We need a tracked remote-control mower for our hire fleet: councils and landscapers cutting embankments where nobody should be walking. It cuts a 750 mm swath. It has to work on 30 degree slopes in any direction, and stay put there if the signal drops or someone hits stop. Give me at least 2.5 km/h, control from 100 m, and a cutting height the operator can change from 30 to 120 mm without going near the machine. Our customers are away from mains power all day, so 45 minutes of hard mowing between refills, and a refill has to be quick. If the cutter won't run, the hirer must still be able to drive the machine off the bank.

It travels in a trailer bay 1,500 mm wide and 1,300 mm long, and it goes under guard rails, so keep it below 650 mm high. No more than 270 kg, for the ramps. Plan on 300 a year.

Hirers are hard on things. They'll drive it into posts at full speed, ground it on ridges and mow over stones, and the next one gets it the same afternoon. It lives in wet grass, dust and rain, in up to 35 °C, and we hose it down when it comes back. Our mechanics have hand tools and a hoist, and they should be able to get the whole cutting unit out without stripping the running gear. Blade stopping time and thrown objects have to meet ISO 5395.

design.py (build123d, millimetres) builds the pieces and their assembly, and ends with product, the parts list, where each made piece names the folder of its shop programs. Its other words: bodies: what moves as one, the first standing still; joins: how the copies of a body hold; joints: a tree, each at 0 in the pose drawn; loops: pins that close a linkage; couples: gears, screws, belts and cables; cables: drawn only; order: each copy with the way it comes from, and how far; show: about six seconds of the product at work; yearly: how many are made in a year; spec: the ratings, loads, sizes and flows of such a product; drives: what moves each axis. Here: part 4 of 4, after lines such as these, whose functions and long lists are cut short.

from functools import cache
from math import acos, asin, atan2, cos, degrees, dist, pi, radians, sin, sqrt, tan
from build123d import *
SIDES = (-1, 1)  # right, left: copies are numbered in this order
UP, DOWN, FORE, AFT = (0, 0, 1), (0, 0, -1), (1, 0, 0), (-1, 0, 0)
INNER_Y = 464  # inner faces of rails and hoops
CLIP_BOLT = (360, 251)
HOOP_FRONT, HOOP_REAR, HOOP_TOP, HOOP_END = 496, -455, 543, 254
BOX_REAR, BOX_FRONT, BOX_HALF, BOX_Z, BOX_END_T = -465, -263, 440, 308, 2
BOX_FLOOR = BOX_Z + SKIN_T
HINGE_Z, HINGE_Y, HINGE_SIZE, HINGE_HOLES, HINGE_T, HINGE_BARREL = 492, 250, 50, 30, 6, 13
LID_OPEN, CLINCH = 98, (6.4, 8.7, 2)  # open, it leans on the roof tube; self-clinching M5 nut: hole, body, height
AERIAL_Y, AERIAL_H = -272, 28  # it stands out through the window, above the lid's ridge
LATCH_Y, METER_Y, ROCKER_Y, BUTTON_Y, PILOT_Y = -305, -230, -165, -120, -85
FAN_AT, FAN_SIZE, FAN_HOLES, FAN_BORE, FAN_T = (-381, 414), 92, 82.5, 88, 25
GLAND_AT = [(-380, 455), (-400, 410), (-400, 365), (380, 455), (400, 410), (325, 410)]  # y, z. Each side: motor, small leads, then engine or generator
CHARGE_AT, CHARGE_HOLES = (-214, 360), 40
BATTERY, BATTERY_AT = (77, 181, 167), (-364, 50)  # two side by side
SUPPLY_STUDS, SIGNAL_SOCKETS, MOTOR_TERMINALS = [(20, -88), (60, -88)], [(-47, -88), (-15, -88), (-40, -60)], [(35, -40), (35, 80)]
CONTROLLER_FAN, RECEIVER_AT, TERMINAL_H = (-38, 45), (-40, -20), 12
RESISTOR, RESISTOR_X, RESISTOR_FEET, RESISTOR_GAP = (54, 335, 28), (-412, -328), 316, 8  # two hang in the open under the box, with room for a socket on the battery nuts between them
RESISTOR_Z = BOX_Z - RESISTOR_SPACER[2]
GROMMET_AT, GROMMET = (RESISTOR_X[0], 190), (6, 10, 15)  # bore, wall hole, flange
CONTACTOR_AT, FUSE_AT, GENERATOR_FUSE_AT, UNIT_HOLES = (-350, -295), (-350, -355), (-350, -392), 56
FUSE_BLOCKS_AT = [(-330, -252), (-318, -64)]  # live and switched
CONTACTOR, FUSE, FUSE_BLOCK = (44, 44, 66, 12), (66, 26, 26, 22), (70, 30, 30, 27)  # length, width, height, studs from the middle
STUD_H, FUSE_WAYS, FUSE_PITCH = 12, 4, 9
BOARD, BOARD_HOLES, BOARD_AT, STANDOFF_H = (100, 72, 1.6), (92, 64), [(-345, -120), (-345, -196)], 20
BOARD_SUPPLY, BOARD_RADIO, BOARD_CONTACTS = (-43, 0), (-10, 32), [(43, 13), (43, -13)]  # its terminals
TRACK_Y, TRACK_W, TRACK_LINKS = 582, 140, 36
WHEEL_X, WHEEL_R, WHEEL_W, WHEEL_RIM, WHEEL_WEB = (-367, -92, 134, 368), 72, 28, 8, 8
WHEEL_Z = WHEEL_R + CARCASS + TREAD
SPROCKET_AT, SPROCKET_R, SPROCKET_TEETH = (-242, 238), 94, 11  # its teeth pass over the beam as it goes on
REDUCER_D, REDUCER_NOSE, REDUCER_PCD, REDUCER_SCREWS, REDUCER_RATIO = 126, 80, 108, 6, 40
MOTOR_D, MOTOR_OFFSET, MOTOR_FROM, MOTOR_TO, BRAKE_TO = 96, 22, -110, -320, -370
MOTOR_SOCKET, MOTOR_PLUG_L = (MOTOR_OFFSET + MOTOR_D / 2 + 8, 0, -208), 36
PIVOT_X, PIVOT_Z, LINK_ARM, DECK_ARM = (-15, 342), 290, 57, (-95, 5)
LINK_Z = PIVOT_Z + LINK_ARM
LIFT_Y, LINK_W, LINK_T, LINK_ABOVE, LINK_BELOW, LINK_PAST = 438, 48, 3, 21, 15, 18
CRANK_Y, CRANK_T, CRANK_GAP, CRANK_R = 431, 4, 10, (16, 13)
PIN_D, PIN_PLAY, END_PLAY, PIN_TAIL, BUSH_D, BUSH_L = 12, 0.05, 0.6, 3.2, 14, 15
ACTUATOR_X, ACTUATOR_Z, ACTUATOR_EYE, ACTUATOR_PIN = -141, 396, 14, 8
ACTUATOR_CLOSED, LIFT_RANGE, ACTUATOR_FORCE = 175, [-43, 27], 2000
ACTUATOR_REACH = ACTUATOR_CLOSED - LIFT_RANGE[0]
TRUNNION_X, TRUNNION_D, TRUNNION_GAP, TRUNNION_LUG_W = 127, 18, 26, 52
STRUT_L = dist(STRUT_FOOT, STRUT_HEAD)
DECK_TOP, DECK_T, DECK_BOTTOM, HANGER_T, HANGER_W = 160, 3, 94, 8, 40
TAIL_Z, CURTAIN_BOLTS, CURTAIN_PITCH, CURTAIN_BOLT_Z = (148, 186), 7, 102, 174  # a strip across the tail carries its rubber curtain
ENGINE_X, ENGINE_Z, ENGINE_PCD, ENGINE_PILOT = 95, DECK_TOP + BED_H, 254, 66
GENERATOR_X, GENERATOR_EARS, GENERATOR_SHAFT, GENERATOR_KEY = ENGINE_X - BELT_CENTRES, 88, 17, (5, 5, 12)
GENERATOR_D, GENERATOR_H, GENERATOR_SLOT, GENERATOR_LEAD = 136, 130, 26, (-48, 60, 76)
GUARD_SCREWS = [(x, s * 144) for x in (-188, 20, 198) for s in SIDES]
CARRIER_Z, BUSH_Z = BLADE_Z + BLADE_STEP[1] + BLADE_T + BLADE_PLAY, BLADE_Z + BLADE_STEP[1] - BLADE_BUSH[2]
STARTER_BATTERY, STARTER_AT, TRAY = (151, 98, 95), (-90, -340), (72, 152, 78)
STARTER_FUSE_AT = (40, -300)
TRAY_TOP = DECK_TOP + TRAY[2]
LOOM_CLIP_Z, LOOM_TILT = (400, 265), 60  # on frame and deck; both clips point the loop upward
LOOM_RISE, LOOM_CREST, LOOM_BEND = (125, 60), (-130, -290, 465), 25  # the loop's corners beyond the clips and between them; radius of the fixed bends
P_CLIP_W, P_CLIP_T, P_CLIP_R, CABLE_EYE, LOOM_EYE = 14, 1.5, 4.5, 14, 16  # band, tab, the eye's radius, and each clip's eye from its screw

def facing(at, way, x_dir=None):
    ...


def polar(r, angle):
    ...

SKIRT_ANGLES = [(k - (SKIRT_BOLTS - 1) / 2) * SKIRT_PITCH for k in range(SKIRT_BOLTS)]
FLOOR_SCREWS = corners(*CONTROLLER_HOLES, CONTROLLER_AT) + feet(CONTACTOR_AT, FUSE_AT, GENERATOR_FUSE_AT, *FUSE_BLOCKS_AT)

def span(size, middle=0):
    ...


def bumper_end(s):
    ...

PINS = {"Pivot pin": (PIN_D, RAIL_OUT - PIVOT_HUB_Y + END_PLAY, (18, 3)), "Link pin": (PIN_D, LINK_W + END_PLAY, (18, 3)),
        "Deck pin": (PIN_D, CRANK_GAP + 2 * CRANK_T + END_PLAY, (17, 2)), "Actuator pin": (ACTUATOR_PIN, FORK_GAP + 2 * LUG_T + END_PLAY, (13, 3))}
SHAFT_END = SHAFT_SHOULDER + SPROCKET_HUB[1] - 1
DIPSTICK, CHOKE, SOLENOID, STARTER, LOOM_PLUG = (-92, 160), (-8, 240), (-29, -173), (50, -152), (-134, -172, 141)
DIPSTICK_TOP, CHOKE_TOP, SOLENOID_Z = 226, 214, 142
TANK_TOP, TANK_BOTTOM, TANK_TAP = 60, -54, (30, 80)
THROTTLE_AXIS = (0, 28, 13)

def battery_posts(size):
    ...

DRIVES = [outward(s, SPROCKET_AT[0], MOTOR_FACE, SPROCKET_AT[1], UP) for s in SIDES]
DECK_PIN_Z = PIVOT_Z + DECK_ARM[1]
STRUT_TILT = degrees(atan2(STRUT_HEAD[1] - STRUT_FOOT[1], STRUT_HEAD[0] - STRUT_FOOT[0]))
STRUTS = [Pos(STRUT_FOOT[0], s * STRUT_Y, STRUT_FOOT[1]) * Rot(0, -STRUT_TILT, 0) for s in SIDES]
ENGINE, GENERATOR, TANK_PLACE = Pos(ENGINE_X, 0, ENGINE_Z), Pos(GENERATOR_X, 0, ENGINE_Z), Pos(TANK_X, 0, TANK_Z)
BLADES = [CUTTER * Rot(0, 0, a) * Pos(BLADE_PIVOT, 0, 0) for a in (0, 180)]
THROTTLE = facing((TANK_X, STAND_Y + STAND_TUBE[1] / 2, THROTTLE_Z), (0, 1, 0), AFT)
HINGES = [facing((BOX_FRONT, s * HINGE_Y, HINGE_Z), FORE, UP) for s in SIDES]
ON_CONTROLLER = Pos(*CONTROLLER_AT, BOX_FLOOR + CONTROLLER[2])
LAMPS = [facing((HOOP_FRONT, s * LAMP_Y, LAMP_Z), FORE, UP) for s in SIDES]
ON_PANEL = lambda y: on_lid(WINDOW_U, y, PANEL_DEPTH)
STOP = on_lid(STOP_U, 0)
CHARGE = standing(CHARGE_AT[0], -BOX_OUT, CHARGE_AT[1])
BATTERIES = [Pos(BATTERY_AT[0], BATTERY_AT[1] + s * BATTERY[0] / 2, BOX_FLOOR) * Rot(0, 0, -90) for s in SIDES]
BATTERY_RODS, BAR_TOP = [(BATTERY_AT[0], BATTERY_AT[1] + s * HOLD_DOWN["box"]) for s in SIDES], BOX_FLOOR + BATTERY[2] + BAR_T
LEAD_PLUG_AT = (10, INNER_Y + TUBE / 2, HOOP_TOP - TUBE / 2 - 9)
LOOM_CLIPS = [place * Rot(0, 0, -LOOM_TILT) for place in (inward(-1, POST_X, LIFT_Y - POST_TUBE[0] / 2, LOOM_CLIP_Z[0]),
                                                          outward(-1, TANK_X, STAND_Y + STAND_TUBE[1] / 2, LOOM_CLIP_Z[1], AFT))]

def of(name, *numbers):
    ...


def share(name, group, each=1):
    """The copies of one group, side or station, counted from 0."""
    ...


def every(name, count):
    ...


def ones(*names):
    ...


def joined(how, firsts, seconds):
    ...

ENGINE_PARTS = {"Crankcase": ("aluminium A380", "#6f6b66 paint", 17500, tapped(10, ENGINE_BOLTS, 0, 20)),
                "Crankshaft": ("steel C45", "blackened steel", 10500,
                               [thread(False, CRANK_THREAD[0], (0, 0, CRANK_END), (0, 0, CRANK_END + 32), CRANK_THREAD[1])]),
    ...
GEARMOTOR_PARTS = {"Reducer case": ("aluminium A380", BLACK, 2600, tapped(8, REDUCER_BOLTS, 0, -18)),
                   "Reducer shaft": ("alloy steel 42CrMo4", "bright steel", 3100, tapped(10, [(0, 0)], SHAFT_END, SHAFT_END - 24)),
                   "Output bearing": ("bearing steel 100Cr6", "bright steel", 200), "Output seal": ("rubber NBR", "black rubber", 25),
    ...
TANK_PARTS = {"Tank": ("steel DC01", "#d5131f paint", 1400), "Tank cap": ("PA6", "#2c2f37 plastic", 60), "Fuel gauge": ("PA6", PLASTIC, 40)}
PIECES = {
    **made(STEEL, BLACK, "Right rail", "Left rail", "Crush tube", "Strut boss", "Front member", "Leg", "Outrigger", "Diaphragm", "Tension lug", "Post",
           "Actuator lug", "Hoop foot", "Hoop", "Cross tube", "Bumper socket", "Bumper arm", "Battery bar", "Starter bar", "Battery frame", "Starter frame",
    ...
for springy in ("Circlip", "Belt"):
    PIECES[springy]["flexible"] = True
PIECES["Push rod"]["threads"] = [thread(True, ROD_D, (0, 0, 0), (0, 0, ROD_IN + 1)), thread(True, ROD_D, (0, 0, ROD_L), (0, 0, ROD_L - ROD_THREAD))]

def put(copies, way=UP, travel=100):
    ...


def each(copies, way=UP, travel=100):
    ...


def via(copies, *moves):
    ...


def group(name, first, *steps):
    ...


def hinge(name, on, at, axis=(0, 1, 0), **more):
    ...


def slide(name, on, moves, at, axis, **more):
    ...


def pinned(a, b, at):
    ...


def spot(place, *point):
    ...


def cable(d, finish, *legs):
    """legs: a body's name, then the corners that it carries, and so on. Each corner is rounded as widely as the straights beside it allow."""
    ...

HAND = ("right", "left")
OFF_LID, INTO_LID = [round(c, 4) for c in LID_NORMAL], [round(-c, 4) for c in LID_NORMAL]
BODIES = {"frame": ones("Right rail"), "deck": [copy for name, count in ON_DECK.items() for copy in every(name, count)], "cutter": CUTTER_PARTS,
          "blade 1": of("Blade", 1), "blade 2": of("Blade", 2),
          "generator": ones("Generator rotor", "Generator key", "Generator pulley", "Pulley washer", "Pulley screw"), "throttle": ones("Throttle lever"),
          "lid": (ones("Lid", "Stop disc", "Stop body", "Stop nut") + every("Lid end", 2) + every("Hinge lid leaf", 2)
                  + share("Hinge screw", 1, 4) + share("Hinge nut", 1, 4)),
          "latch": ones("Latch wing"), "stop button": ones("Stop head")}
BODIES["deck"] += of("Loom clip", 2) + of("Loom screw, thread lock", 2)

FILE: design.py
# Bushes, clinch nuts, standoffs and tube plugs are sold oversize, and are drawn as they sit once pressed in
JOINS = (joined("weld", ones("Front member"), ones("Right rail", "Left rail"))
         + joined("weld", every("Cross tube", 3) + ones("Hood"), every("Hoop", 2))
         + joined("weld", ones("Hood"), ones("Cross tube"))
         + joined("weld", ones("Box"), every("Box end", 2) + of("Cross tube", 3) + ones("Battery frame", "Box front"))
         + joined("weld", ones("Box front"), every("Box end", 2))
         + joined("weld", ones("Battery tray"), ones("Starter frame"))
         + joined("weld", ones("Bumper"), every("Bumper arm", 2))
         + joined("weld", ones("Lid"), every("Lid end", 2))
         + joined("weld", ones("Deck plate"), ones("Engine bed", "Bed end", "Deck bow", "Tail strip", "Deck rib", "Battery tray")
                  + every("Deck wall", 2) + every("Side rib", 2) + every("Hanger", 4) + every("Tank post", 2))
         + joined("weld", ones("Engine bed"), ones("Bed end", "Deck rib") + every("Side rib", 2) + every("Tank post", 2))
         + joined("weld", ones("Deck rib"), of("Hanger", 2, 4))
         + joined("press", ones("Box"), every("Standoff", 8))
         + joined("press", ones("Box front"), share("Hinge nut", 0, 4))
         + joined("press", ones("Lid"), share("Hinge nut", 1, 4))
         + joined("press", ones("Switch panel"), every("Panel nut", 2))
         + joined("snap", ones("Switch panel"), ones("Battery meter", "Main switch"))
         + [["Controller-1", "Receiver-1", "glue"], ["Box front-1", "Hinge seal-1", "glue"], ["Switch panel-1", "Panel gasket-1", "glue"]])
JOINTS, LOOPS, COUPLES, DRIVE_LIST = [], [], [], []
FRAME_STEPS, GEAR_STEPS, CRANK_STEPS, LIFT_STEPS, WALL_STEPS, TRACK_STEPS = [], [], [], [], [], []

for i, s in enumerate(SIDES):
    hand, out, inside, rail_copy = HAND[i], (0, s, 0), (0, -s, 0), ones(f"{HAND[i].title()} rail")
    mine = lambda name, count=1: share(name, i, count)
    legs, outriggers, plugs, ribs = mine("Leg", 2), mine("Outrigger", 2), mine("Cage plug", 3), mine("Motor rib", 2)

    # Chassis
    JOINS += (joined("weld", rail_copy, legs + ribs[:1] + mine("Crush tube") + mine("Strut boss") + mine("Motor plate") + mine("Hoop") + mine("Bumper socket"))
              + [[a, b, "weld"] for a, b in zip(legs, outriggers)]
              + joined("weld", mine("Track beam"), outriggers + mine("Diaphragm", 2) + mine("Tension lug", 4))
              + joined("weld", mine("Hoop foot"), mine("Hoop") + mine("Motor plate"))
              + joined("weld", mine("Motor plate"), ribs + legs[:1]) + joined("weld", legs[:1], ribs[1:])
              + joined("weld", mine("Post"), mine("Motor plate") + mine("Box end") + mine("Actuator lug", 2))
              + joined("weld", mine("Tank post"), mine("Tank plate"))
              + joined("weld", mine("Deck wall"), mine("Hanger", 2) + ones("Deck bow", "Tail strip"))
              + [[a, b, "press"] for a, b in zip(ones("Bumper") + mine("Hoop") + mine("Hoop foot"), plugs)]
              + joined("press", mine("Post"), mine("Post plug")) + joined("press", rail_copy, mine("Rail plug", 2))
              + joined("glue", mine("Hoop"), mine("Lead plug")))
    FRAME_STEPS += [put(mine("Crush tube") + mine("Strut boss"), inside), put(legs, DOWN), put(outriggers, DOWN), put(mine("Track beam"), out),
                    put(mine("Diaphragm", 2), DOWN), put(mine("Tension lug", 4), DOWN), put(mine("Motor plate"), inside), put(ribs, out, 45),
                    put(mine("Post"), inside), put(mine("Actuator lug", 2), FORE), put(mine("Hoop foot"), out), put(mine("Hoop"), out),
                    put(mine("Bumper socket"), out)]
    WALL_STEPS += [put(mine("Post plug"), UP, 30), put(plugs[1:2], DOWN, 30), put(plugs[2:], FORE, 20), put(mine("Rail plug", 2)[:1], FORE, 30),
                   put(mine("Rail plug", 2)[1:], AFT, 20),
                   put(mine("Lead plug"), DOWN, 30), put(mine("Cable clip"), inside, 30), put(mine("Clip bolt"), out, 60), put(mine("Clip nut"), inside, 30)]

    # Track drive
    drive, motor = f"{hand} track", f"{hand} motor"
    BODIES[drive] = [copy for name in ("Reducer shaft", "Drive key", "Sprocket", "Sprocket washer", "Sprocket bolt") for copy in mine(name)]
    BODIES[motor] = mine("Motor rotor")
    JOINTS += [hinge(drive, "frame", (SPROCKET_AT[0], s * TRACK_Y, SPROCKET_AT[1])), hinge(motor, "frame", spot(DRIVES[i], MOTOR_OFFSET, 0, MOTOR_FROM))]
    COUPLES.append({"follows": motor, "drive": drive, "ratio": -REDUCER_RATIO, "between": mine("Motor rotor") + mine("Reducer shaft"), "unit": True})
    DRIVE_LIST.append({"joint": drive, "by": mine("Motor stator") + mine("Motor rotor"), "rated": 91, "peak": 180, "speed": 480, "brake": True})
    gearmotor = [copy for name in GEARMOTOR_PARTS for copy in mine(name, 2 if "bearing" in name else 1)]
    GEAR_STEPS += [via(gearmotor, (0, -s * (SHAFT_END + 5), 0), (200, 0, 0)), put(mine("Reducer washer", REDUCER_SCREWS), out, 20),
                   put(mine("Reducer bolt", REDUCER_SCREWS), out, 24), put(mine("Drive key"), UP, 20)]

    for k, x in enumerate(WHEEL_X, i * len(WHEEL_X)):
        name, inners, outers = f"wheel {k + 1}", share("Bearing inner ring", k, 2), share("Bearing outer ring", k, 2)
        BODIES[name] = share("Wheel", k) + outers + share("Circlip", k)
        JOINTS.append(hinge(name, "frame", (x, s * TRACK_Y, WHEEL_Z)))
        COUPLES.append({"follows": name, "drive": drive, "between": mine("Sprocket") + share("Wheel", k), "belt": mine("Track")[0]})
        JOINS += joined("press", share("Wheel", k), outers) + joined("snap", share("Wheel", k), share("Circlip", k))
        spacers = share("Axle spacer", k, 2)
        GEAR_STEPS += [group(name, share("Wheel", k), put([inners[0], outers[0]], out, 50), put(share("Axle", k), out, 70), put([inners[1], outers[1]], out, 40),
                             put(share("Circlip", k), out, 30), put(spacers[:1], inside, 20), put(spacers[1:], out, 20)), put([f"@{name}"], DOWN, 160)]
    for k, way in enumerate(SIDES):
        face = (0, way, 0)
        GEAR_STEPS += [put(mine("Axle washer", 4)[k::2] + mine("Idler spacer", 4)[k::2], face, 20), put(mine("Axle bolt", 4)[k::2], face, 30)]
        for end in range(2):
            n = 4 * i + 2 * end + k
            GEAR_STEPS += [group(f"tensioner {n + 1}", share("Tension screw", n), *each(share("Tension nut", n, 2)[::1 - 2 * end], (1 - 2 * end, 0, 0), 60)),
                           put([f"@tensioner {n + 1}"], face, 30)]
        GEAR_STEPS.append(put(mine("Idler bolt", 4)[k::2], face, 50))
    GEAR_STEPS += [put(mine("Sprocket"), out, 70), put(mine("Sprocket washer"), out, 20), put(mine("Sprocket bolt"), out, 30)]
    TRACK_STEPS.append({"put": mine("Track"), "in_place": "wound"})  # the endless track is worked over the slackened end wheels, then tensioned

    # Cranks. They stay on the rails; the deck comes off with the tracks in place
    cranks = [f"{hand} {end} crank" for end in ("rear", "front")]
    for k, (name, x) in enumerate(zip(cranks, PIVOT_X), 2 * i):
        plates, hubs, bushes = share("Crank plate", k, 2), share("Pivot hub", k) + share("Crank hub", k), share("Crank bush", k, 4)
        BODIES[name] = plates + hubs + bushes + share("Deck pin", k) + share("Pin clip", 8 + k)
        JOINTS.append(hinge(name, "frame", (x, s * CRANK_Y, PIVOT_Z)))
        JOINS += (joined("weld", plates, hubs) + joined("press", hubs[:1], bushes[:2]) + joined("press", hubs[1:], bushes[2:])
                  + joined("press", share("Hanger", k), share("Hanger bush", k)))
        CRANK_STEPS += [group(name, plates[:1], put(hubs, inside, 50), put(plates[1:], (0, 1, 0), 50), put(bushes[::2], inside, 20), put(bushes[1::2], out, 20)),
                        put([f"@{name}"], inside, 60), put(share("Pivot pin", k), out, 90), put(share("Pin clip", k), DOWN, 20)]
        LIFT_STEPS += [via(share("Deck pin", k), (0, s * (PINS["Deck pin"][1] + PIN_TAIL + 0.1), 0), (0, 0, 60)), put(share("Pin clip", 8 + k), UP, 20)]
        if k:
            LOOPS.append(pinned(name, "deck", (x + DECK_ARM[0], s * CRANK_Y, DECK_PIN_Z)))

    # Link, actuator and gas spring
    link, case, ram, swivel, lift, tube, piston = (f"{hand} {name}" for name in ("link", "actuator", "rod", "trunnion", "lift", "strut", "strut rod"))
    screws, sleeves, washers, coils = mine("Strut screw", 2), mine("Strut sleeve", 2), mine("Rod washer", 4), mine("Rod spring", 2)
    BODIES[link] = mine("Link") + mine("Trunnion lug", 2) + mine("Link pin", 2) + share("Pin clip", 2 + i, 2) + sleeves[1:] + screws[1:] + mine("Strut nut")
    BODIES[ram] = mine("Actuator rod") + mine("Push rod") + coils + washers + mine("Rod nut")
    BODIES.update({case: mine("Actuator"), swivel: mine("Trunnion"), tube: mine("Strut tube"), piston: mine("Strut rod")})
    JOINS += joined("weld", mine("Link"), mine("Trunnion lug", 2))
    JOINTS += [hinge(link, cranks[0], (PIVOT_X[0], s * LIFT_Y, LINK_Z)), hinge(case, "frame", (ACTUATOR_X, s * LIFT_Y, ACTUATOR_Z)),
               slide(lift, case, ram, (ACTUATOR_X + ACTUATOR_REACH, s * LIFT_Y, ACTUATOR_Z), FORE, range=LIFT_RANGE),
               hinge(swivel, ram, (TRUNNION_X, s * LIFT_Y, ACTUATOR_Z), FORE),
               hinge(tube, "frame", spot(STRUTS[i], 0, 0, 0)),
               slide(piston, tube, piston, spot(STRUTS[i], STRUT_L / 2, 0, 0), spot(Rot(0, -STRUT_TILT, 0), 100, 0, 0))]
    LOOPS += [pinned(cranks[1], link, (PIVOT_X[1], s * LIFT_Y, LINK_Z)), pinned(swivel, link, (TRUNNION_X, s * LIFT_Y, ACTUATOR_Z)),
              pinned(piston, link, spot(STRUTS[i], STRUT_L, 0, 0))]
    DRIVE_LIST.append({"joint": lift, "by": mine("Actuator") + mine("Actuator rod"), "rated": ACTUATOR_FORCE, "peak": 1.2 * ACTUATOR_FORCE, "speed": 5, "brake": True})
    LIFT_STEPS += [group(ram, mine("Actuator") + mine("Actuator rod"), put(mine("Push rod"), FORE, 20), put(washers[:1], FORE, 140), put(coils[:1], FORE, 140),
                         put(washers[1:2], FORE, 100)),
                   group(tube, mine("Strut tube") + mine("Strut rod"), put(sleeves[:1], out, 25)),
                   group(link, mine("Link"), put(mine("Trunnion lug", 2), UP, 30), put(mine("Trunnion"), out, 50), put([f"@{ram}"], AFT, 120),
                         put(washers[2:3], FORE, 80), put(coils[1:], FORE, 80), put(washers[3:], FORE, 40), put(mine("Rod nut"), FORE, 30),
                         put(sleeves[1:], DOWN, 40), via([f"@{tube}"], (0, -s * 9, 0), (0, 0, -60)), put(screws[1:], inside, 26), put(mine("Strut nut"), out, 20)),
                   via([f"@{link}"], (0, 0, 45), (0, s * 90, 0)), put(mine("Link pin", 2), out, 60), put(share("Pin clip", 2 + i, 2), UP, 20),
                   put(mine("Actuator pin"), out, 35), put(mine("Actuator clip"), UP, 20), via(screws[:1], (0, -s * 70, 0), (0, 0, 300))]

    # Box wall and lamp
    WALL_STEPS += [put(mine("Fan"), inside, 40), put(mine("Fan guard"), out, 15), put(mine("Fan screw", 4)[::2], out, 18),
                   put(mine("Fan cowl"), out, 60), put(mine("Fan screw", 4)[1::2], out, 60), put(mine("Gland", 3), FORE, 20),
                   put(mine("Gland nut", 3), AFT, 20),
                   put(mine("Lamp") + mine("Lamp lens"), FORE, 45), put(mine("Lamp nut"), AFT, 40)]

JOINTS += [hinge("deck", "right rear crank", (PIVOT_X[0] + DECK_ARM[0], -CRANK_Y, DECK_PIN_Z)), hinge("cutter", "deck", (ENGINE_X, 0, ENGINE_Z), DOWN),
           *(hinge(f"blade {k + 1}", "cutter", spot(place, 0, 0, CARRIER_Z), DOWN, holds_by="load") for k, place in enumerate(BLADES)),  # flung out by their speed
           hinge("generator", "deck", (GENERATOR_X, 0, ENGINE_Z), DOWN),
           hinge("throttle", "deck", spot(THROTTLE, *THROTTLE_AXIS), range=[-35, 35], holds_by=ones("Throttle", "Throttle lever")),
           hinge("latch", "frame", spot(ON_PANEL(LATCH_Y), 0, 0, 0), OFF_LID, range=[0, 90], holds_by=ones("Latch post", "Latch wing")),
           hinge("lid", "frame", spot(HINGES[0], 0, 0, HINGE_BARREL / 2), range=[0, LID_OPEN], after={"latch": 90},
                 holds_by=ones("Hinge fixed leaf", "Hinge lid leaf")),
           slide("stop button", "lid", "stop button", spot(STOP, 0, 0, 0), INTO_LID, range=[0, 6], holds_by=ones("Stop body", "Stop head"))]
COUPLES.append({"follows": "generator", "drive": "cutter", "between": ones("Generator pulley", "Blade hub"), "belt": "Belt-1"})
DRIVE_LIST.append({"joint": "cutter", "by": ones("Crankcase", "Crankshaft"), "rated": 28, "peak": 31, "speed": 2450 * 6})

SKIRT_WAYS = [(*polar(1, a), 0) for a in SKIRT_ANGLES] + [AFT] * CURTAIN_BOLTS
SKIRT_STEPS = [step for k, way in enumerate(SKIRT_WAYS)
               for step in (put(share("Skirt washer", k), way, 20), put(share("Skirt screw", k), way, 30), put(share("Skirt nut", k), [-c for c in way], 25))]
# The loom is plugged in and clipped on the deck; once the deck hangs, it is clipped to the frame, and its bare end is led in through the gland
FRAME_LOOM_STEPS, DECK_LOOM_STEPS = ([via(share(name, k), (0, -s * 70, 0), (60, 0, 0), (0, 0, 300)) for name in ("Loom clip", "Loom screw, thread lock")]
                                     for k, s in enumerate(SIDES))
DECK_GROUP = group(
    "deck", ones("Deck plate"), *each(every("Deck wall", 2), DOWN), put(ones("Deck bow"), FORE), put(ones("Tail strip"), AFT), put(ones("Bed end")),
    put(ones("Engine bed")), put(ones("Deck rib") + every("Side rib", 2)), put(every("Hanger", 4), UP, 100), put(every("Tank post", 2)),
    put(every("Tank plate", 2)), put(ones("Battery tray")), put(ones("Starter frame")),
    *(put(share("Hanger bush", i, 2), (0, s, 0), 20) for i, s in enumerate(SIDES)), put(ones("Skirt"), FORE), put(ones("Curtain"), AFT), *SKIRT_STEPS,
    put(ones("Throttle", "Throttle lever"), (0, 1, 0), 40), put(every("Throttle screw", 2), (0, -1, 0), 35),
    put(ones("Generator", "Generator rotor"), UP, 300), put(every("Generator washer", 2), UP, 20), put(every("Generator bolt", 2), UP, 30),
    put(ones(*ENGINE_PARTS), UP, 400), put(every("Engine washer", 4), DOWN, 50), put(every("Engine bolt", 4), DOWN, 70),
    put(ones("Crank key", "Generator key"), FORE, 15), put(ones("Blade hub", "Generator pulley"), DOWN, 80), put(ones("Pulley washer"), DOWN, 30),
    put(ones("Pulley screw"), DOWN, 35),
    {"put": ones("Belt"), "in_place": "wound"},  # the endless belt is laid on through the hatches, and the generator drawn back in its slots
    put(ones("Belt guard"), DOWN, 60), put(every("Guard bolt", len(GUARD_SCREWS)), DOWN, 30),
    *(via(every("Guard nut", len(GUARD_SCREWS))[i::2], (0, 0, 20), (0, s * 130, 0)) for i, s in enumerate(SIDES)),
    put(ones("Starter fuse")), put(every("Fuse screw", 2), DOWN, 20),
    put(["@blades"], DOWN, 60), put(every("Carrier washer", 2), DOWN, 20), put(every("Carrier bolt", 2), DOWN, 30),
    put(ones("Centre washer"), DOWN, 20), put(ones("Centre bolt"), DOWN, 50), put(ones(*TANK_PARTS), UP, 150), put(every("Tank bolt", 4), UP, 20),
    *DECK_LOOM_STEPS,
    put(ones("Starter battery")), put(ones("Starter bar"), UP, 30), put(every("Starter bolt", 2), UP, 120), put(every("Starter nut", 2), DOWN, 20))
ORDER = [
    {"put": ones("Front member")}, put(ones("Right rail"), (0, -1, 0)), put(ones("Left rail"), (0, 1, 0)), *FRAME_STEPS, put(every("Cross tube", 3)[:2]),
    put(of("Cross tube", 3), DOWN), put(ones("Hood"), FORE, 300),
    group("box", ones("Box"), put(ones("Box front"), FORE), put(of("Box end", 1), (0, -1, 0)), put(of("Box end", 2), (0, 1, 0)),
          put(ones("Battery frame"), UP, 240), put(every("Standoff", 8), DOWN, 30), via(share("Hinge nut", 0, 4), (-20, 0, 0), (0, 0, 80))),
    put(["@box"], AFT, 320),
    *WALL_STEPS, put(ones("Charge socket", "Charge cap"), (0, -1, 0), 30), put(every("Socket screw", 2), (0, 1, 0), 20),
    put(ones("Grommet"), UP, 20),
    put(ones("Controller", "Contactor", "Main fuse", "Generator fuse") + every("Fuse block", 2), UP, 240),
    put(every("Floor screw", len(FLOOR_SCREWS)), DOWN, 20), put(every("Resistor spacer", 4), DOWN, 30), put(every("Brake resistor", 2), DOWN, 60),
    put(every("Resistor screw", 4), UP, 40), put(ones("Receiver")),
    put(every("Relay board", 2), UP, 220), put(every("Board screw", 8), UP, 20), *each(every("Battery", 2), UP, 230), put(ones("Battery bar"), UP, 60),
    put(every("Battery rod", 2), UP, 250), put(of("Battery nut", 1, 2), DOWN, 20), put(of("Battery nut", 3, 4), UP, 60), put(ones("Hinge seal"), UP, 30),
    *GEAR_STEPS, *CRANK_STEPS,
    group("blades", ones("Blade carrier"), put(every("Blade", 2), DOWN, 30), put(every("Blade bush", 2), DOWN, 30), put(every("Blade bolt", 2), DOWN, 30),
          put(every("Blade nut", 2), UP, 20)),
    DECK_GROUP, via(["@deck"], (30, 0, 0), (7, 0, -12), (0, 0, -440)), *LIFT_STEPS, *FRAME_LOOM_STEPS, *TRACK_STEPS,
    group("panel", ones("Switch panel"), put(every("Panel nut", 2), FORE, 120), put(ones("Latch post"), OFF_LID, 30),
          put(ones("Battery meter", "Main switch", "Overvoltage switch", "Generator lamp", "Aerial"), OFF_LID, 35),
          put(ones("Latch nut") + every("Switch nut", 3), INTO_LID, 28), put(ones("Panel gasket"), OFF_LID, 35)),
    put(["@panel"], UP, 120), put(every("Panel screw", 2), AFT, 20),
    group("lid", ones("Lid"), put(every("Lid end", 2), DOWN, 60), via(share("Hinge nut", 1, 4), (-20, 0, 0), (0, 0, -80)), put(ones("Stop disc"), OFF_LID, 20),
          put(ones("Stop body", "Stop head"), OFF_LID, 55), put(ones("Stop nut"), INTO_LID, 50),
          *(put(share("Hinge fixed leaf", i) + share("Hinge lid leaf", i), FORE, 20) for i in range(2)), put(share("Hinge screw", 1, 4), FORE, 20)),
    put(["@lid"], UP, 100), put(share("Hinge screw", 0, 4), FORE, 20), put(ones("Latch wing"), OFF_LID, 30),
    group("bumper", ones("Bumper"), put(every("Bumper arm", 2), AFT, 30),
          *(put(share("Cage plug", 3 * i), spot(Rot(bumper_end(s).orientation), 0, 0, 100), 20) for i, s in enumerate(SIDES))),
    put(["@bumper"], FORE, 160), put(every("Bumper bolt", 4), DOWN, 50)]

# Terminals
RED, DARK = "red rubber", "black rubber"


def studs(at, body, floor=BOX_FLOOR):
    return [(at[0] + s * body[3], at[1], floor + body[2] + STUD_H) for s in SIDES]


POSTS = [spot(place, x, y, BATTERY[2] - 3) for place in BATTERIES for x, y in battery_posts(BATTERY)[::-1]]  # plus, minus, plus, minus
STARTER_POSTS = [(STARTER_AT[0] + x, STARTER_AT[1] + y, TRAY_TOP + STARTER_BATTERY[2] - 3) for x, y in battery_posts(STARTER_BATTERY)]  # minus, plus
FUSE_OUT, FUSE_IN = studs(FUSE_AT, FUSE)
GENERATOR_OUT, GENERATOR_IN = studs(GENERATOR_FUSE_AT, FUSE)
STARTER_IN, STARTER_OUT = studs(STARTER_FUSE_AT, FUSE, DECK_TOP)
CONTACTOR_IN, CONTACTOR_OUT = studs(CONTACTOR_AT, CONTACTOR)
COIL = [(CONTACTOR_AT[0] + CONTACTOR[0] / 2, CONTACTOR_AT[1] + s * 8, BOX_FLOOR + 56) for s in SIDES]  # minus, plus
(LIVE_PLUS, LIVE_MINUS), (SWITCHED_PLUS, SWITCHED_MINUS) = (studs(at, FUSE_BLOCK) for at in FUSE_BLOCKS_AT)
LIVE, SWITCHED = ([(x + (k - (FUSE_WAYS - 1) / 2) * FUSE_PITCH, y, BOX_FLOOR + FUSE_BLOCK[2] + 6) for k in range(FUSE_WAYS)] for x, y in FUSE_BLOCKS_AT)
DRIVE_MINUS, DRIVE_PLUS, CHOPPER, RUN_INPUT, RADIO_INPUT, *MOTOR_OUTPUTS = (
    spot(ON_CONTROLLER, x, y, TERMINAL_H) for x, y in SUPPLY_STUDS + SIGNAL_SOCKETS + MOTOR_TERMINALS)
RECEIVER_PINS, RECEIVER_AERIAL = [spot(ON_CONTROLLER * Pos(*RECEIVER_AT), 19, y, 9) for y in (-8, 0, 8)], spot(ON_CONTROLLER * Pos(*RECEIVER_AT), -20, 0, 23)
SOLENOID_IN, SOLENOID_OUT = (spot(ENGINE * Pos(*SOLENOID, SOLENOID_Z), s * 34, 0, 10) for s in SIDES)
OVER = BAR_TOP + 4  # height at which cables cross the batteries


def moved(point, x=None, y=None, z=None):
    return [old if new is None else new for old, new in zip(point, (x, y, z))]


def arch(a, b, z):
    """From one upright terminal to another."""
    return a, moved(a, z=z), moved(b, z=z), b


def leftward(x, rise=0):
    """Over the batteries from right to left."""
    return (x, -75, OVER + rise), (x, 175, OVER + rise)


def on_board(k, at, dy=0):
    return BOARD_AT[k][0] + at[0], BOARD_AT[k][1] + at[1] + dy, BOX_Z + STANDOFF_H + BOARD[2] + 10


def rising(terminal, z):
    return terminal, moved(terminal, z=z)


def under_panel(y, depth, dx=0, dy=0, drop=24):
    return spot(ON_PANEL(y), dx, dy, -depth), spot(ON_PANEL(y), dx, dy, -depth - drop)


def through_gland(k, dy=0, dz=0, before=24):
    y, z = GLAND_AT[k]
    return [(BOX_FRONT + dx, y + dy, z + dz) for dx in (-9 - before, -9, 26)]


def through_clip(k, before):
    """Up through a loom clip's eye, into the service loop."""
    return [spot(LOOM_CLIPS[k], x, LOOM_EYE, P_CLIP_R) for x in (-P_CLIP_W / 2 - before, *span(P_CLIP_W), P_CLIP_W / 2 + LOOM_RISE[k])]


def from_stop(k):
    """Along the lid to its hinge, then along the hinge in a loop that twists as the lid swings."""
    contact, x, y = spot(STOP, 4 * k - 4, -9, -26), -284 + 5 * k, -32 + 5 * k
    return "lid", contact, moved(contact, y=y), (-345, y, 524), (x, y, 524), "frame", (x, -150, 512), (x, -190, 470)


LOOM_ON_FRAME, LOOM_ON_DECK = through_clip(0, LOOM_BEND), through_clip(1, LOOM_BEND * tan(radians(LOOM_TILT / 2)))
LOOM_END = spot(ENGINE * Pos(*LOOM_PLUG), -22, 0, 0)
CABLES = [
    # Batteries, controller and brake resistors
    cable(7, RED, "frame", POSTS[0], moved(POSTS[0], y=-70), moved(FUSE_IN, x=-280, y=-300), moved(FUSE_IN, x=-280), FUSE_IN),
    cable(7, RED, "frame", *arch(FUSE_OUT, CONTACTOR_IN, 420)),
    cable(7, RED, "frame", *rising(CONTACTOR_OUT, 430), leftward(DRIVE_PLUS[0], 2)[0], *rising(DRIVE_PLUS, OVER + 2)[::-1]),
    cable(7, RED, "frame", POSTS[1], POSTS[2]),
    cable(7, DARK, "frame", POSTS[3], moved(POSTS[3], y=165), moved(DRIVE_MINUS, y=165), DRIVE_MINUS),
    cable(6, DARK, "frame", *rising(CHOPPER, 400), (GROMMET_AT[0], 168, 400), (GROMMET_AT[0], 168, 360), (*GROMMET_AT, 330), (*GROMMET_AT, BOX_Z - 2),
          (*GROMMET_AT, RESISTOR_Z - 24), (GROMMET_AT[0], RESISTOR[1] / 2, RESISTOR_Z - 24)),
    cable(6, DARK, "frame", *[(x, y, RESISTOR_Z - 24) for x, y in ((RESISTOR_X[0] + 14, RESISTOR[1] / 2), (RESISTOR_X[0] + 14, GROMMET_AT[1]),
                                                                   (RESISTOR_X[1], GROMMET_AT[1]), (RESISTOR_X[1], RESISTOR[1] / 2))]),
    # Generator: its conduit ends in the gland, and the cores go on
    cable(17, DARK, "frame", *through_gland(5)[1:], (GENERATOR_X + GENERATOR_LEAD[0], *GLAND_AT[5]),
          (GENERATOR_X + GENERATOR_LEAD[0], GLAND_AT[5][0], ENGINE_Z + GENERATOR_LEAD[2]), "deck", spot(GENERATOR, *GENERATOR_LEAD)),
    cable(6, DARK, "frame", *through_gland(5, -3.5, -3, 73)[::-1], *rising(DRIVE_MINUS, GLAND_AT[5][1] - 3)[::-1]),
    cable(6, RED, "frame", *through_gland(5, 3.5, -3, 30)[::-1], (-345, 310, OVER), (-345, -330, OVER), *rising(GENERATOR_IN, 400)[::-1]),
    cable(3, DARK, "frame", *through_gland(5, 0, 4, 14)[::-1], (-300, 300, 470), (-410, 290, OVER), (-410, -30, OVER), *under_panel(PILOT_Y, 22)[::-1]),
    cable(6, RED, "frame", GENERATOR_OUT, moved(GENERATOR_OUT, x=-400), moved(FUSE_OUT, x=-400), FUSE_OUT),
    # Fuse blocks
    cable(5, RED, "frame", *arch(CONTACTOR_IN, LIVE_PLUS, 406)),
    cable(5, RED, "frame", *arch(CONTACTOR_OUT, SWITCHED_PLUS, 406)),
    cable(5, DARK, "frame", *arch(POSTS[3], SWITCHED_MINUS, 498)),
    cable(5, DARK, "frame", SWITCHED_MINUS, moved(SWITCHED_MINUS, x=-274, y=-95), moved(LIVE_MINUS, x=-274), LIVE_MINUS),
    # Stop circuit, one core; the overvoltage trip has its own minus
    cable(3, RED, "frame", *rising(LIVE[0], 385), *under_panel(ROCKER_Y, 18, 0, -5)[::-1]),
    cable(3, RED, "frame", *under_panel(ROCKER_Y, 18, 0, 5), *under_panel(BUTTON_Y, 26, 0, -5, 16)[::-1]),
    cable(3, DARK, "frame", *under_panel(BUTTON_Y, 26, -3, 3, 50), (-340, -80, 420), moved(SWITCHED_MINUS, x=-280, y=-80, z=400), SWITCHED_MINUS),
    cable(3, RED, *from_stop(0), (-320, -190, 435), *under_panel(BUTTON_Y, 26, 3, 3, 36)[::-1]),
    cable(3, RED, *from_stop(1), moved(COIL[1], x=-300, z=420), moved(COIL[1], x=-300), COIL[1]),
    cable(3, DARK, "frame", COIL[0], moved(COIL[0], x=-292), moved(LIVE_MINUS, y=-275), LIVE_MINUS),
    # Run rail, from the contactor's coil, and the stop button's second contact
    cable(4, DARK, "frame", COIL[1], moved(COIL[1], x=-310, y=-262, z=380), *rising(on_board(1, BOARD_SUPPLY, -2.5), 385)[::-1]),
    cable(4, DARK, "frame", *arch(on_board(1, BOARD_SUPPLY, 2.5), on_board(0, BOARD_SUPPLY, -2.5), 375)),
    cable(4, DARK, "frame", *rising(on_board(0, BOARD_SUPPLY, 2.5), 400), (-402, -50, OVER), (-402, 150, OVER), *rising(RUN_INPUT, 440)[::-1]),
    cable(4, DARK, *from_stop(2), *rising(on_board(1, BOARD_CONTACTS[1], -5), 390)[::-1]),
    # Radio
    cable(3, DARK, "frame", *rising(RECEIVER_AERIAL, OVER), (RECEIVER_AERIAL[0], -50, OVER), (RECEIVER_AERIAL[0], -110, 460),
          *under_panel(AERIAL_Y, 14, drop=40)[::-1]),
    cable(4, DARK, "frame", *arch(RECEIVER_PINS[0], RADIO_INPUT, 400)),
    *(cable(4, DARK, "frame", *rising(RECEIVER_PINS[k + 1], OVER - 10 + 10 * k), (-386 - 7 * k, 160, OVER), (-386 - 7 * k, -50, OVER),
            *rising(on_board(k, BOARD_RADIO), 400)[::-1]) for k in range(2)),
    # Loads, each with plus and minus in one sheath
    *(cable(5, DARK, "frame", *arch(SWITCHED[3 - k], on_board(0, at, 2.5), 372 + 10 * k)) for k, at in enumerate(BOARD_CONTACTS)),
    cable(3, DARK, "frame", *rising(SWITCHED[0], 420), *under_panel(METER_Y, 20, drop=50)[::-1]),
    cable(5, RED, "frame", *rising(LIVE[3], 400), (-310, -350, 400), *through_gland(2, -3.5), (CHARGE_AT[0], GLAND_AT[2][0] - 3.5, GLAND_AT[2][1]),
          (CHARGE_AT[0], GLAND_AT[2][0] - 3.5, 308), moved(spot(CHARGE, 0, -22, 11), z=308), spot(CHARGE, 0, -22, 11)),
    # Engine: the loop between the two clips takes the deck's whole travel, so that neither gland nor plug is pulled
    cable(6, DARK, "frame", *rising(on_board(1, BOARD_CONTACTS[0]), 372), (-288, -215, 372), (-292, -330, 385), *through_gland(2, 3.5),
          (-225, GLAND_AT[2][0] + 3.5, GLAND_AT[2][1]), moved(LOOM_ON_FRAME[0], x=-198), *LOOM_ON_FRAME,
          "deck", LOOM_CREST, *LOOM_ON_DECK[::-1], *rising(moved(LOOM_END, x=LOOM_END[0] - LOOM_BEND), LOOM_ON_DECK[0][2])[::-1], LOOM_END),
    cable(7, RED, "deck", STARTER_POSTS[1], *rising(STARTER_IN, STARTER_POSTS[1][2])[::-1]),
    cable(7, RED, "deck", *rising(STARTER_OUT, 280), moved(SOLENOID_IN, y=-240), SOLENOID_IN),
    cable(7, RED, "deck", SOLENOID_OUT, moved(SOLENOID_OUT, y=-225), spot(ENGINE, STARTER[0], -225, 110), spot(ENGINE, STARTER[0], STARTER[1] - 33, 110)),
    cable(7, DARK, "deck", STARTER_POSTS[0], moved(STARTER_POSTS[0], y=-230), spot(ENGINE, -40, -170, 85), spot(ENGINE, -40, -115, 85)),
    cable(9, DARK, "deck", *rising(spot(TANK_PLACE, *TANK_TAP, TANK_BOTTOM - 20), ENGINE_Z + 96), spot(ENGINE, -140, 190, 96), spot(ENGINE, 170, 190, 96)),
    cable(5, DARK, "deck", *rising(spot(THROTTLE, 0, -24, 13), 310), (-40, 212, 312), (150, 212, 320), spot(ENGINE, 130, 150, 123), spot(ENGINE, 170, 150, 123))]

for i, s in enumerate(SIDES):
    motor_gland, small_gland, output = 3 * i, 3 * i + 1, MOTOR_OUTPUTS[i]
    (motor_y, motor_z), (small_y, small_z), (plug_x, plug_y, plug_z) = GLAND_AT[motor_gland], GLAND_AT[small_gland], LEAD_PLUG_AT
    inner = [output] if s > 0 else (*rising(output, OVER + 6), (output[0], -240, OVER + 6))
    across = lambda x, rise=0: leftward(x, rise) if s > 0 else ()
    motor_plug_top = spot(DRIVES[i] * facing(MOTOR_SOCKET, FORE), 0, 0, MOTOR_PLUG_L)
    CABLES += [  # track motor, actuator to its plug and from it, lamp, fan
        cable(16, DARK, "frame", *inner, *through_gland(motor_gland, before=58), (-187, motor_y, motor_z), (-187, s * 280, motor_z), *rising(motor_plug_top, 400)[::-1]),
        cable(6, DARK, "frame", *rising(on_board(0, BOARD_CONTACTS[1 - i], 7.5), 412 + 30 * i), *across(-315), *through_gland(small_gland, 3.5 * s, before=30),
              (-212, small_y + 3.5 * s, small_z), (-212, s * 422, 440), (-215, s * 460, 450), (-215, s * 460, 521), (-160, s * 460, 521),
              (-120, s * 460, HOOP_TOP + 12), (plug_x + 50, s * 460, HOOP_TOP + 12), (plug_x + 50, s * 460, plug_z - 4), (plug_x + 20, s * (plug_y - 4), plug_z)),
        cable(6, DARK, f"{HAND[i]} actuator", (ACTUATOR_X + 14, s * LIFT_Y, ACTUATOR_Z + 42), (ACTUATOR_X - 32, s * LIFT_Y, ACTUATOR_Z + 42), "frame",
              (-168, s * plug_y, plug_z), (plug_x - 22, s * plug_y, plug_z)),
        cable(5, DARK, "frame", *rising(SWITCHED[1], 450), *across(-294, 6), *through_gland(small_gland, -3.5 * s, before=20), (-208, small_y - 3.5 * s, small_z),
              (-196, s * 406, 320), (-145, s * 406, 270), (-138, s * 452, CLIP_BOLT[1] + CABLE_EYE),
              *[(x, s * (INNER_Y - P_CLIP_R), CLIP_BOLT[1] + CABLE_EYE) for x in (-105, CLIP_BOLT[0] + 10, CLIP_BOLT[0] + 50)], (430, s * 420, 310),
              spot(LAMPS[i], 0, 0, -65), spot(LAMPS[i], 0, 0, -32)),
        cable(3, DARK, "frame", *rising(SWITCHED[0], 460), *across(-278, 26), (FAN_AT[0], s * 290, 470 + 30 * i), (FAN_AT[0], s * 380, FAN_AT[1]),
              (FAN_AT[0], s * (BOX_HALF - FAN_T), FAN_AT[1]))]

product = {
    "name": "Tracked remote-control slope mower, 750 mm cut", "yearly": 300, "pieces": PIECES, "bodies": BODIES, "joins": JOINS, "joints": JOINTS,
    "loops": LOOPS, "couples": COUPLES,
    "drives": DRIVE_LIST, "order": ORDER,
    # Electrics
    # Live 24 V rail: two 12 V 20 Ah batteries in series -> 125 A fuse; 16 mm2. The generator (28 V, 54 A, left inner gland) feeds it through a 70 A fuse,
    # ahead of the contactor. Its fuse block: stop circuit 5 A, charge socket 15 A.
    # Run rail, 24 V, 2.5 A, fed only from the live rail: main switch -> overvoltage trip (31 V, with its own minus) -> the stop button's first NC contact ->
    # contactor's coil, both relay boards, and the controller's run input, which alone feeds its enable and both brake coils.
    # Switched 24 V rail: 200 A contactor with precharge -> controller's bridges; 16 mm2. Its fuse block: meter and fans (0.13 A each) 3 A;
    # lamps (0.25 A each) 3 A; two ways of 15 A for the lift relays. The right fan blows in and the left one out.
    # Downhill the motors return up to about 600 W on 30 degrees, less 60 W of loads: from 29 V the controller's chopper sends it to the two 2 ohm resistors, in parallel, under the box.
    # Track motors, 45 A rated and 80 A peak each: controller channels 1 and 2 -> upper glands -> one 16 mm lead each, with three 6 mm2 phases,
    # the Hall sensors and the 24 V brake -> plug on the motor.
    # Lift actuators, 4 A each: they lie between the commons of relay board 1 (30 A relays with suppressors), whose NO contacts are on plus and NC on minus ->
    # middle glands -> lead plugs. Their own end switches stop them.
    # Engine: relay board 2 -> right lower gland -> engine plug. K2 is pulled to run: its NO contact and the stop button's second NC contact, in series,
    # hold the fuel valve open (12 V, 0.4 A), and its NC contact earths the ignition when it drops. K1 is pulled with it to start, and feeds the solenoid's coil.
    # 12 V rail: starter battery, charged by the engine's own coil -> 150 A fuse -> solenoid -> starter, 90 A, and back by the crankcase; 16 mm2.
    # 5 V rail: the controller's receiver supply, 1 A -> receiver and its aerial; each relay board has its own regulator and takes one receiver channel.
    # Stop: the run rail dies, whatever the motors feed back and even if the contactor has welded: the bridges are disabled, the brakes close and all relays drop.
    # A pulled engine plug or a broken core shuts the fuel valve, and so does the stop button if K2 sticks.
    # On a lost radio signal the controller stops and brakes the motors, and all relays drop.
    "cables": CABLES,
    "show": [{"light": True, "seconds": 0.3}, {"move": {"right lift": -38, "left lift": -38, "cutter": 1080}, "seconds": 1.4, "steady": True},
             {"move": {"right track": 360, "left track": 360, "cutter": 3240}, "seconds": 2.2, "steady": True},
             {"move": {"right lift": 22, "left lift": 22, "cutter": 4320}, "seconds": 1.4, "steady": True},
             {"move": {"right track": 0, "left track": 0, "right lift": 0, "left lift": 0, "cutter": 5760}, "seconds": 1.7}],
    "spec": {"grams": 254000,
             "volts": 24, "watts": 1800, "loads": [{"joint": "right track", "newton_metres": 180}, {"joint": "right lift", "newtons": ACTUATOR_FORCE}]}}
